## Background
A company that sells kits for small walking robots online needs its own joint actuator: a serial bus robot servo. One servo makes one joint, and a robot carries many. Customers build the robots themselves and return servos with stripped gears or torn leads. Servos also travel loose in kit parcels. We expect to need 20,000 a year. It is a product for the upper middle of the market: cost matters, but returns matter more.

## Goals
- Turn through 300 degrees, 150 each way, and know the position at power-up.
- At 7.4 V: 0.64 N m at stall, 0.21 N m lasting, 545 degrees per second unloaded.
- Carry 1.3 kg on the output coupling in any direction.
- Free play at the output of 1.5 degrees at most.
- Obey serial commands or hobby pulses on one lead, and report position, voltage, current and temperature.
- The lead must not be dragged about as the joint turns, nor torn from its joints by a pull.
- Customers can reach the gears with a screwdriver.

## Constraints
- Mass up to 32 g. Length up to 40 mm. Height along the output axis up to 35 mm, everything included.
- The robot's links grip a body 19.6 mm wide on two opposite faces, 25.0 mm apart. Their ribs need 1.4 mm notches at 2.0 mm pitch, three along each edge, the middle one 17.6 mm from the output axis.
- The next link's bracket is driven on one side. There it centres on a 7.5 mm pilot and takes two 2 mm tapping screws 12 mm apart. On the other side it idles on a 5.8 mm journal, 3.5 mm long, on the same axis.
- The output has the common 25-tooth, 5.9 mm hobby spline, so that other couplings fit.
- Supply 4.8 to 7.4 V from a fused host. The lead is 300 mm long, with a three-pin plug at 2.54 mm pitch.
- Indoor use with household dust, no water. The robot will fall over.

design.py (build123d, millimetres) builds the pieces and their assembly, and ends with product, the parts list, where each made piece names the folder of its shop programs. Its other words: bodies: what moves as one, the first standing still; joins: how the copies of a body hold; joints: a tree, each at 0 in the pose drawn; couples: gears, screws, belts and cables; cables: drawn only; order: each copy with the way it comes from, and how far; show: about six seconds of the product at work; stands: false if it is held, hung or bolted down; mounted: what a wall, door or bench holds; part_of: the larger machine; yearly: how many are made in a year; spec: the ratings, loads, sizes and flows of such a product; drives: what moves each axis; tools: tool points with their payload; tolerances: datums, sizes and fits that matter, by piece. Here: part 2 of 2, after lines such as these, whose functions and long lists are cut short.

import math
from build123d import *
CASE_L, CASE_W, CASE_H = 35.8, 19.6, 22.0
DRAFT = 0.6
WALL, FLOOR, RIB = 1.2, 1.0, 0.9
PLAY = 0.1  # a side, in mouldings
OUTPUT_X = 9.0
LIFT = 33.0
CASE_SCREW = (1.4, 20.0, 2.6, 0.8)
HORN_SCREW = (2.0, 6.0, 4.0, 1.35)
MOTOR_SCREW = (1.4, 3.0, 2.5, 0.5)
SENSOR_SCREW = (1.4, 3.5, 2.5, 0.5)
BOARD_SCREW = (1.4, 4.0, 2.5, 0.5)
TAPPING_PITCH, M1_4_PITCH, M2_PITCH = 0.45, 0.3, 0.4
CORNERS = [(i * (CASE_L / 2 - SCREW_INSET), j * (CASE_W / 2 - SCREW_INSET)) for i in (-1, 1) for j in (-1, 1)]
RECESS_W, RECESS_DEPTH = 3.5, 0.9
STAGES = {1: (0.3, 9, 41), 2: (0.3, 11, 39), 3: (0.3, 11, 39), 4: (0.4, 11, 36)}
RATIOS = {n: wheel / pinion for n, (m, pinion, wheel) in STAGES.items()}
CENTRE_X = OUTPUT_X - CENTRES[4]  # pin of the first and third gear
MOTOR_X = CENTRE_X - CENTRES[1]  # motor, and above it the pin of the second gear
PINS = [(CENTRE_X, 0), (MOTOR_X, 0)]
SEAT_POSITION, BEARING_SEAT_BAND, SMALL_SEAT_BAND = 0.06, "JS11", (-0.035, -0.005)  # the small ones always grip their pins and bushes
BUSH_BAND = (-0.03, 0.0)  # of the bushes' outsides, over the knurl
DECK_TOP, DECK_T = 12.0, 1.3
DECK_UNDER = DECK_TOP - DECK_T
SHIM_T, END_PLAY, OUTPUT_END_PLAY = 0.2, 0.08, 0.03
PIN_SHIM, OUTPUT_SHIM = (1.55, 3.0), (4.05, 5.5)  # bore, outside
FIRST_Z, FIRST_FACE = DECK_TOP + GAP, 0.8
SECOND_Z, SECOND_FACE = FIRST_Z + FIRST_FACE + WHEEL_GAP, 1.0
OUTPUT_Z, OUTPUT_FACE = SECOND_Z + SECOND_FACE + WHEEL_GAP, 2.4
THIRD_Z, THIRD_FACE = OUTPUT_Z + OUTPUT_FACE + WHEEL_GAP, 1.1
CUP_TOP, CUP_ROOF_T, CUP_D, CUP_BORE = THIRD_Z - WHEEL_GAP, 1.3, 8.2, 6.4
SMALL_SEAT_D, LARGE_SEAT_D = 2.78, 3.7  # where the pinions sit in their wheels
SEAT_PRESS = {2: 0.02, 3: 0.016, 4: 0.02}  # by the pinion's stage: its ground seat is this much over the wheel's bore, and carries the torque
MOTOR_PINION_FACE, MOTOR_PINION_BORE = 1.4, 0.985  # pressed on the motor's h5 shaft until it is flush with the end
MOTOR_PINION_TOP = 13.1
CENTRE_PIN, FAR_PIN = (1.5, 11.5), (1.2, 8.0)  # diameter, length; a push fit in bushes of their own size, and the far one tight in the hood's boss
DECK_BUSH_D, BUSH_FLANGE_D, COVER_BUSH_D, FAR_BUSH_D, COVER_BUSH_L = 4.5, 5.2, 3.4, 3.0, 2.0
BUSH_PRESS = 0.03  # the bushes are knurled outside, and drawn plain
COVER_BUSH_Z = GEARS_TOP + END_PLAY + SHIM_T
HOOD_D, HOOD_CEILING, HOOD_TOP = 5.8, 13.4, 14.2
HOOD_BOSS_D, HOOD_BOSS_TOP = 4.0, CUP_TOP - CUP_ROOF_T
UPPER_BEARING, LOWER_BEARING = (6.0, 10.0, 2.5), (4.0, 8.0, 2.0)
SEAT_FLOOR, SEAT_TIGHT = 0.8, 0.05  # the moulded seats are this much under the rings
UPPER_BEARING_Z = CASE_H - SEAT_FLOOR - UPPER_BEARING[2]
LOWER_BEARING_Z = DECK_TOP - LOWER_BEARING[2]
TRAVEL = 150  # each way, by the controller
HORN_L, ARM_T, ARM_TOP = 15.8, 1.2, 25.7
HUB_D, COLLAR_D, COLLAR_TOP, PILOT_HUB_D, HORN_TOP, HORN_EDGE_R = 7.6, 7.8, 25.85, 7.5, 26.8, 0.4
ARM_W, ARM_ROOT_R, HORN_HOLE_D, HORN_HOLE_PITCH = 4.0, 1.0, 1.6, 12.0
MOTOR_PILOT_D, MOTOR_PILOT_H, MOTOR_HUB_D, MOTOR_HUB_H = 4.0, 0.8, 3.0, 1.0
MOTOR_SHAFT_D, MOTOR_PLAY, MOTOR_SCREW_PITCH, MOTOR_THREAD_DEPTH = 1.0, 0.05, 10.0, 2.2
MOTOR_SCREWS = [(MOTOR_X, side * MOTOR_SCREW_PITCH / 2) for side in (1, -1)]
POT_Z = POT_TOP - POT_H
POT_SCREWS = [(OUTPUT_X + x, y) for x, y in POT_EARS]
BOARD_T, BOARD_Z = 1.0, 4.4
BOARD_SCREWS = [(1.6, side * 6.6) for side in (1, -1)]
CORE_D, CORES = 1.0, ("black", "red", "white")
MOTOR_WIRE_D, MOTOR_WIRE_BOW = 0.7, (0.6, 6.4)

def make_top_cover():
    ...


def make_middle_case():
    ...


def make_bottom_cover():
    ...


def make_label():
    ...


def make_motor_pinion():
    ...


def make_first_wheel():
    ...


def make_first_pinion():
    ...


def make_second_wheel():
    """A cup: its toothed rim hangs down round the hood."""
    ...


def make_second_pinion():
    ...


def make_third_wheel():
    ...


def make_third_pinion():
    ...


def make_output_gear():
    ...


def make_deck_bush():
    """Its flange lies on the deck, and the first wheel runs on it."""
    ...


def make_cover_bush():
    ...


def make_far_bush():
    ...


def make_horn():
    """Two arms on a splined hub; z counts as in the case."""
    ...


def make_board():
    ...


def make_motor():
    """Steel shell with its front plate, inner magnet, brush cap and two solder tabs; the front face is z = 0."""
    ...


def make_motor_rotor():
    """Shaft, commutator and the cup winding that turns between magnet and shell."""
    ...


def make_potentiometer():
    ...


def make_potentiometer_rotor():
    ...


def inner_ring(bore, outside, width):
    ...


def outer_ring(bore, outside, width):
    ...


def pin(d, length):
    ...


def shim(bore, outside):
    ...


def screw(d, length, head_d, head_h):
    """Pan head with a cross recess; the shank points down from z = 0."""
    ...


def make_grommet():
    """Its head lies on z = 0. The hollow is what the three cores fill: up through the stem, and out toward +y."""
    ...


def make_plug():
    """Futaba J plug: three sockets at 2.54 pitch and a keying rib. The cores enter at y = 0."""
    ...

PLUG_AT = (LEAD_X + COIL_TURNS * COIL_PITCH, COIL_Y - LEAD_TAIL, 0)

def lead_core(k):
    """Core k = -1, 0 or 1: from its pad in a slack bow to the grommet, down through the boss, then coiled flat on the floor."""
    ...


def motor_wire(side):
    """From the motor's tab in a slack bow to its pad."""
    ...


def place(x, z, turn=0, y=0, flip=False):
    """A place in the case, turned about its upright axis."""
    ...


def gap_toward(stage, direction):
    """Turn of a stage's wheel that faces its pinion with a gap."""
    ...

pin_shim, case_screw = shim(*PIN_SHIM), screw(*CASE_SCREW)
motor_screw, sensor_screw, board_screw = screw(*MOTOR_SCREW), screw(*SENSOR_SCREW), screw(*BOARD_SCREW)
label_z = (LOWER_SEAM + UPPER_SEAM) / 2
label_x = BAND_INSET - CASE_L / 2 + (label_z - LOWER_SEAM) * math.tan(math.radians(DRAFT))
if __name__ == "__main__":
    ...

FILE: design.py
    assembly = Compound(children=[
        place(0, 0) * make_middle_case(),  # Middle case-1
        place(0, 0) * make_top_cover(),  # Top cover-1
        place(0, 0) * make_bottom_cover(),  # Bottom cover-1
        *[place(x, CASE_H - RECESS_DEPTH, y=y) * case_screw for x, y in CORNERS],  # Case screw
        place(label_x, label_z) * Rot(0, DRAFT - 90, 0) * make_label(),  # Label-1
        place(MOTOR_X, DECK_UNDER) * make_motor(),  # Motor-1
        place(MOTOR_X, DECK_UNDER) * make_motor_rotor(),  # Motor rotor-1
        *[place(x, DECK_TOP, y=y) * motor_screw for x, y in MOTOR_SCREWS],  # Motor screw
        place(MOTOR_X, MOTOR_PINION_TOP - MOTOR_PINION_FACE) * make_motor_pinion(),  # Motor pinion-1
        place(CENTRE_X, DECK_UNDER) * make_deck_bush(),  # Deck bush-1
        place(CENTRE_X, COVER_BUSH_Z) * make_cover_bush(),  # Cover bush-1
        place(MOTOR_X, COVER_BUSH_Z) * make_far_bush(),  # Far bush-1
        place(CENTRE_X, DECK_UNDER) * pin(*CENTRE_PIN),  # Centre pin-1
        place(MOTOR_X, HOOD_TOP) * pin(*FAR_PIN),  # Far pin-1
        *[place(x, COVER_BUSH_Z - SHIM_T) * pin_shim for x, _ in PINS],  # Pin shim
        place(CENTRE_X, FIRST_Z, gap_toward(1, 180)) * make_first_wheel(),  # First wheel-1
        place(CENTRE_X, FIRST_Z + FIRST_FACE, 180) * make_first_pinion(),  # First pinion-1
        place(MOTOR_X, SECOND_Z, gap_toward(2, 0)) * make_second_wheel(),  # Second wheel-1
        place(MOTOR_X, CUP_TOP) * make_second_pinion(),  # Second pinion-1
        place(CENTRE_X, THIRD_Z, gap_toward(3, 180)) * make_third_wheel(),  # Third wheel-1
        place(CENTRE_X, THIRD_Z, 180 / STAGES[4][1], flip=True) * make_third_pinion(),  # Third pinion-1
        place(OUTPUT_X, 0) * make_output_gear(),  # Output gear-1
        place(OUTPUT_X, DECK_TOP) * shim(*OUTPUT_SHIM),  # Output shim-1
        place(OUTPUT_X, LOWER_BEARING_Z) * outer_ring(*LOWER_BEARING),  # Lower bearing outer ring-1
        place(OUTPUT_X, LOWER_BEARING_Z) * inner_ring(*LOWER_BEARING),  # Lower bearing inner ring-1
        place(OUTPUT_X, UPPER_BEARING_Z) * outer_ring(*UPPER_BEARING),  # Upper bearing outer ring-1
        place(OUTPUT_X, UPPER_BEARING_Z) * inner_ring(*UPPER_BEARING),  # Upper bearing inner ring-1
        place(OUTPUT_X, 0) * make_horn(),  # Horn-1
        place(OUTPUT_X, HORN_TOP) * screw(*HORN_SCREW),  # Horn screw-1
        place(OUTPUT_X, POT_Z) * make_potentiometer(),  # Potentiometer-1
        place(OUTPUT_X, POT_Z) * make_potentiometer_rotor(),  # Potentiometer rotor-1
        *[place(x, POT_Z, y=y, flip=True) * sensor_screw for x, y in POT_SCREWS],  # Sensor screw
        place(0, BOARD_Z) * make_board(),  # Control board-1
        *[place(x, BOARD_Z, y=y, flip=True) * board_screw for x, y in BOARD_SCREWS],  # Board screw
        place(OUTPUT_X, FLOOR) * make_grommet(),  # Grommet-1
        Location(PLUG_AT) * make_plug(),  # Plug-1
    ])


def made(folder, material, finish):
    return {"folder": folder, "material": material, "finish": finish}


def bought(name, material, finish, grams, **more):
    return {"bought": name, "material": material, "finish": finish, "grams": grams, **more}


def bought_screw(name, size, pitch, finish, grams):
    thread = {"male": True, "d": size[0], "pitch": pitch, "from": [0, 0, 0], "to": [0, 0, -size[1]]}
    return bought(name, "steel", finish, grams, threads=[thread])


def fit(d, size, z, x=0, **more):
    """A round face about the upright axis at x, and the band that it is held to."""
    return {"at": [x, 0, z], "d": d, "size": size, **more}


def moulded_seat(d, z, x, band=SMALL_SEAT_BAND):
    return fit(d, band, z, x, position=SEAT_POSITION)


def hinge(name, body, x, **more):
    return {"name": name, "type": "hinge", "on": "case", "moves": body, "at": [x, 0, LIFT + OUTPUT_Z], "axis": [0, 0, 1], **more}


def put(*copies, side=1, travel=25):
    return {"put": list(copies), "from": [0, 0, side], "travel": travel}


NYLON, BRASS, ALUMINIUM = "PA6-GF30", "brass C360", "aluminium 7075-T6"
STEEL, CASE_STEEL = "alloy steel 42CrMo4", "case-hardening steel 16MnCr5"
MOTOR = "coreless DC motor 16 x 9.5, 7.4 V 1.25 A, 17500 rpm, 4.8 mNm"
POT = "hollow-shaft potentiometer 11 mm with ears and board pins, 5 kOhm, 333 deg"
MR84, MR106 = "ball bearing MR84 4x8x2", "ball bearing MR106 6x10x2.5"

product = {
    "name": "Serial bus robot servo",
    "yearly": 20000,
    "pieces": {
        "Top cover": made("top_cover", NYLON, "#2c2c2c plastic"),
        "Middle case": made("middle_case", NYLON, "#28282d plastic"),
        "Bottom cover": made("bottom_cover", NYLON, "#2c2c2c plastic"),
        "Horn": made("horn", NYLON, "#1e1e1e plastic"),
        "Label": made("label", "PET", "#e6e6e8 plastic"),
        "Motor pinion": made("motor_pinion", BRASS, "brass"),
        "First wheel": made("first_wheel", ALUMINIUM, "aluminium"),
        "First pinion": made("first_pinion", CASE_STEEL, "steel"),
        "Second wheel": made("second_wheel", STEEL, "steel"),
        "Second pinion": made("second_pinion", CASE_STEEL, "steel"),
        "Third wheel": made("third_wheel", STEEL, "steel"),
        "Third pinion": made("third_pinion", CASE_STEEL, "steel"),
        "Output gear": made("output_gear", CASE_STEEL, "steel"),
        "Deck bush": made("deck_bush", BRASS, "brass"),
        "Cover bush": made("cover_bush", BRASS, "brass"),
        "Far bush": made("far_bush", BRASS, "brass"),
        "Control board": made("control_board", "FR4", "green plastic"),
        "Motor": bought(MOTOR, "steel", "zinc steel", 7.7, threads=[
            {"male": False, "d": MOTOR_SCREW[0], "pitch": M1_4_PITCH, "from": [0, y, 0], "to": [0, y, -MOTOR_THREAD_DEPTH]} for _, y in MOTOR_SCREWS]),
        "Motor rotor": bought(MOTOR, "copper", "copper", 0.9),
        "Potentiometer": bought(POT, "PBT-GF30", "#303a48 plastic", 0.4),
        "Potentiometer rotor": bought(POT, "acetal (POM)", "white plastic", 0.05),
        "Lower bearing outer ring": bought(MR84, "steel", "steel", 0.28),
        "Lower bearing inner ring": bought(MR84, "steel", "steel", 0.11),
        "Upper bearing outer ring": bought(MR106, "steel", "steel", 0.38),
        "Upper bearing inner ring": bought(MR106, "steel", "steel", 0.17),
        "Centre pin": bought("hardened and ground pin 1.5 h4 x 11.5 +-0.05", "bearing steel 100Cr6", "steel", 0.16),
        "Far pin": bought("hardened and ground pin 1.2 h4 x 8 +-0.05", "bearing steel 100Cr6", "steel", 0.07),
        "Pin shim": bought("shim washer 1.5 x 3 x 0.2", "stainless spring steel 301", "steel", 0.008),
        "Output shim": bought("shim washer 4 x 5.5 x 0.2", "stainless spring steel 301", "steel", 0.017),
        "Case screw": bought_screw("pan head tapping screw 1.4 x 20", CASE_SCREW, -TAPPING_PITCH, "chrome", 0.22),
        "Sensor screw": bought_screw("low pan head tapping screw 1.4 x 3.5", SENSOR_SCREW, -TAPPING_PITCH, "zinc steel", 0.05),
        "Board screw": bought_screw("low pan head tapping screw 1.4 x 4", BOARD_SCREW, -TAPPING_PITCH, "zinc steel", 0.06),
        "Motor screw": bought_screw("low pan head screw M1.4 x 3 with locking patch", MOTOR_SCREW, M1_4_PITCH, "zinc steel", 0.05),
        "Horn screw": bought_screw("binding head screw M2 x 6 with locking patch", HORN_SCREW, M2_PITCH, "blackened steel", 0.22),
        "Grommet": bought("right-angle strain relief grommet 4 mm, moulded onto the lead", "TPE", "black rubber", 0.08),
        "Plug": bought("servo plug, Futaba J, 3 pins at 2.54, 3 A", "PBT-GF30", "black plastic", 0.5),
    },
    # The inner rings are a sliding fit on the shaft and turn with it. Teeth and pins run in synthetic PTFE grease (friction 0.1 or less), which is left out
    "bodies": {
        "case": ["Middle case-1"],
        "output": ["Output gear-1", "Output shim-1", "Horn-1", "Horn screw-1", "Potentiometer rotor-1", "Lower bearing inner ring-1", "Upper bearing inner ring-1"],
        "third gear": ["Third wheel-1", "Third pinion-1"],
        "second gear": ["Second wheel-1", "Second pinion-1"],
        "first gear": ["First wheel-1", "First pinion-1"],
        "rotor": ["Motor rotor-1", "Motor pinion-1"],
    },
    "joins": [
        ["Motor pinion-1", "Motor rotor-1", "press"],
        ["First pinion-1", "First wheel-1", "press"],
        ["Second pinion-1", "Second wheel-1", "press"],
        ["Third pinion-1", "Third wheel-1", "press"],
        ["Potentiometer rotor-1", "Output gear-1", "press"],  # tight across the flat only
        ["Deck bush-1", "Middle case-1", "press"],
        ["Cover bush-1", "Top cover-1", "press"],
        ["Far bush-1", "Top cover-1", "press"],
        ["Lower bearing outer ring-1", "Middle case-1", "press"],
        ["Upper bearing outer ring-1", "Top cover-1", "press"],
        ["Potentiometer-1", "Control board-1", "solder"],
        ["Grommet-1", "Bottom cover-1", "press"],
        ["Label-1", "Middle case-1", "glue"],
    ],
    "joints": [
        hinge("output", "output", OUTPUT_X, range=[-TRAVEL, TRAVEL]),
        hinge("third gear", "third gear", CENTRE_X),
        hinge("second gear", "second gear", MOTOR_X),
        hinge("first gear", "first gear", CENTRE_X),
        hinge("rotor", "rotor", MOTOR_X),
    ],
    "couples": [
        {"follows": "third gear", "drive": "output", "ratio": -RATIOS[4], "between": ["Third pinion-1", "Output gear-1"]},
        {"follows": "second gear", "drive": "third gear", "ratio": -RATIOS[3], "between": ["Second pinion-1", "Third wheel-1"]},
        {"follows": "first gear", "drive": "second gear", "ratio": -RATIOS[2], "between": ["First pinion-1", "Second wheel-1"]},
        {"follows": "rotor", "drive": "first gear", "ratio": -RATIOS[1], "between": ["Motor pinion-1", "First wheel-1"]},
    ],
    # Through lead, bridge and shunt the motor stalls at 1.21 A and 4.6 mN m: x 187 x 0.75 gives 0.65 N m, a third of which lasts.
    # 17,500 rpm / 187 gives 0.11 s for 60 degrees.
    "drives": [{"joint": "output", "by": ["Motor-1", "Motor rotor-1"], "rated": 0.21, "peak": 0.64, "speed": 545, "brake": False}],
    # The payload is what horn and bearings carry in any direction; at the horn's hole it asks 0.08 N m of the drive.
    # On a link the torque sets the limit: at 50 mm, 0.43 kg lasts, and this load stalls the motor.
    "tools": [{"on": "Horn-1", "at": [OUTPUT_X + HORN_HOLE_PITCH / 2, 0, LIFT + ARM_TOP], "payload_kg": 1.3}],
    # Rails: VBAT 4.8 to 7.4 V, 1.21 A at stall, from the host by the plug and the lead (black ground, red supply, white signal) to J1;
    #        3.3 V, 10 mA, from the regulator U2 for the controller U1 and the potentiometer.
    # Motor: H-bridge Q1 to Q4, by two wires from J2. Potentiometer: U1's converter, by its three legs in the pads RV1.
    # Signal: 3.3 or 5 V, through the level shifter Q7. Shunt, supply divider and thermistor are on the board.
    # No brake and no stop line: the host turns the torque off by command.
    "cables": [
        *[{"d": CORE_D, "finish": f"{colour} plastic", "through": lead_core(k)} for k, colour in enumerate(CORES, -1)],
        *[{"d": MOTOR_WIRE_D, "finish": f"{colour} plastic", "through": motor_wire(side)} for side, colour in ((1, "red"), (-1, "black"))],
    ],
    "order": [
        {"put": ["Middle case-1"]},
        put("Deck bush-1"),
        {"group": "motor", "steps": [{"put": ["Motor-1", "Motor rotor-1"]}, put("Motor pinion-1")]},
        put("@motor", side=-1),
        put("Motor screw-1", "Motor screw-2"),
        put("Lower bearing outer ring-1", "Lower bearing inner ring-1"),
        {"group": "first gear", "steps": [{"put": ["First wheel-1"]}, put("First pinion-1")]},
        {"put": ["@first gear"], "path": [[HOOD_D / 2, 0, 0], [0, 0, 25]]},
        put("Centre pin-1", "Far pin-1"),
        {"group": "second gear", "steps": [{"put": ["Second wheel-1"]}, put("Second pinion-1")]},
        put("@second gear"),
        put("Output shim-1"),
        put("Output gear-1"),
        {"group": "third gear", "steps": [{"put": ["Third pinion-1"]}, put("Third wheel-1")]},
        put("@third gear"),
        put("Pin shim-1", "Pin shim-2"),
        {"group": "top", "steps": [
            {"put": ["Top cover-1"]},
            put("Cover bush-1", "Far bush-1", side=-1),
            put("Upper bearing outer ring-1", "Upper bearing inner ring-1", side=-1),
        ]},
        put("@top"),
        # The servo now lies on its top cover, with the shaft's flat in plain view. The potentiometer is pushed on by its rotor's hub.
        put("Potentiometer-1", "Potentiometer rotor-1", side=-1),
        put("Sensor screw-1", "Sensor screw-2", side=-1),
        # The lead is soldered to the board before it goes in; the potentiometer's legs and the motor's wires after, from the open underside.
        put("Control board-1", side=-1),
        put("Board screw-1", "Board screw-2", side=-1),
        # The grommet is part of the lead, which gets its plug last: the bottom cover slides freely up the lead and onto the grommet's stem.
        put("Grommet-1", side=-1),
        put("Bottom cover-1", side=-1),
        put("Case screw-1", "Case screw-2", "Case screw-3", "Case screw-4", travel=30),
        put("Horn-1"),
        put("Horn screw-1"),
        {"put": ["Label-1"], "from": [-1, 0, 0], "travel": 10},
        {"put": ["Plug-1"], "from": [0, -1, 0], "travel": 20},
    ],
    "show": [
        {"move": {"output": TRAVEL}, "seconds": 1.3},
        {"move": {"output": -TRAVEL}, "seconds": 2.2},
        {"move": {"output": -60}, "seconds": 0.7},
        {"move": {"output": 60}, "seconds": 1.0},
        {"move": {"output": 0}, "seconds": 0.8},
    ],
    # Held closer than usual: the seats that set the gears' centres, the bushes in them, and the press fits that carry the torque.
    "tolerances": {
        "Middle case": {"features": [
            moulded_seat(LOWER_BEARING[1] - SEAT_TIGHT, LOWER_BEARING_Z + LOWER_BEARING[2] / 2, OUTPUT_X, BEARING_SEAT_BAND),
            moulded_seat(DECK_BUSH_D, DECK_UNDER + DECK_T / 2, CENTRE_X),
            moulded_seat(FAR_PIN[0], (HOOD_TOP + HOOD_BOSS_TOP) / 2, MOTOR_X),
            moulded_seat(MOTOR_PILOT_D + PLAY, DECK_UNDER + MOTOR_PILOT_H / 2, MOTOR_X, BEARING_SEAT_BAND),
        ]},
        "Top cover": {"features": [
            moulded_seat(UPPER_BEARING[1] - SEAT_TIGHT, UPPER_BEARING_Z + UPPER_BEARING[2] / 2, OUTPUT_X, BEARING_SEAT_BAND),
            moulded_seat(COVER_BUSH_D, COVER_BUSH_Z + COVER_BUSH_L / 2, CENTRE_X),
            moulded_seat(FAR_BUSH_D, COVER_BUSH_Z + COVER_BUSH_L / 2, MOTOR_X),
        ]},
        "Deck bush": {"features": [fit(DECK_BUSH_D + BUSH_PRESS, BUSH_BAND, DECK_T / 2)]},
        "Cover bush": {"features": [fit(COVER_BUSH_D + BUSH_PRESS, BUSH_BAND, COVER_BUSH_L / 2)]},
        "Far bush": {"features": [fit(FAR_BUSH_D + BUSH_PRESS, BUSH_BAND, COVER_BUSH_L / 2)]},
        "Motor pinion": {"features": [fit(MOTOR_PINION_BORE, "H6", MOTOR_PINION_FACE / 2)]},
        "First wheel": {"features": [fit(SMALL_SEAT_D, "H6", FIRST_FACE / 2)]},
        "First pinion": {"features": [fit(SMALL_SEAT_D + SEAT_PRESS[2], "h5", -FIRST_FACE / 2)]},
        "Second wheel": {"features": [fit(SMALL_SEAT_D, "H6", CUP_TOP - SECOND_Z - CUP_ROOF_T / 2)]},
        "Second pinion": {"features": [fit(SMALL_SEAT_D + SEAT_PRESS[3], "h5", -CUP_ROOF_T / 2)]},
        "Third wheel": {"features": [fit(LARGE_SEAT_D, "H6", THIRD_FACE / 2)]},
        "Third pinion": {"features": [fit(LARGE_SEAT_D + SEAT_PRESS[4], "h5", -THIRD_FACE / 2)]},
    },
    "stands": False,
    "mounted": ["Top cover-1", "Bottom cover-1"],
    "part_of": "small walking robot",
    "spec": {
        "grams": 28,
        "volts": 7.4,
        "loads": [{"joint": "output", "newton_metres": 0.64}, {"on": "Horn-1", "newtons": 13, "way": [0, 0, 1]}],
    },
}
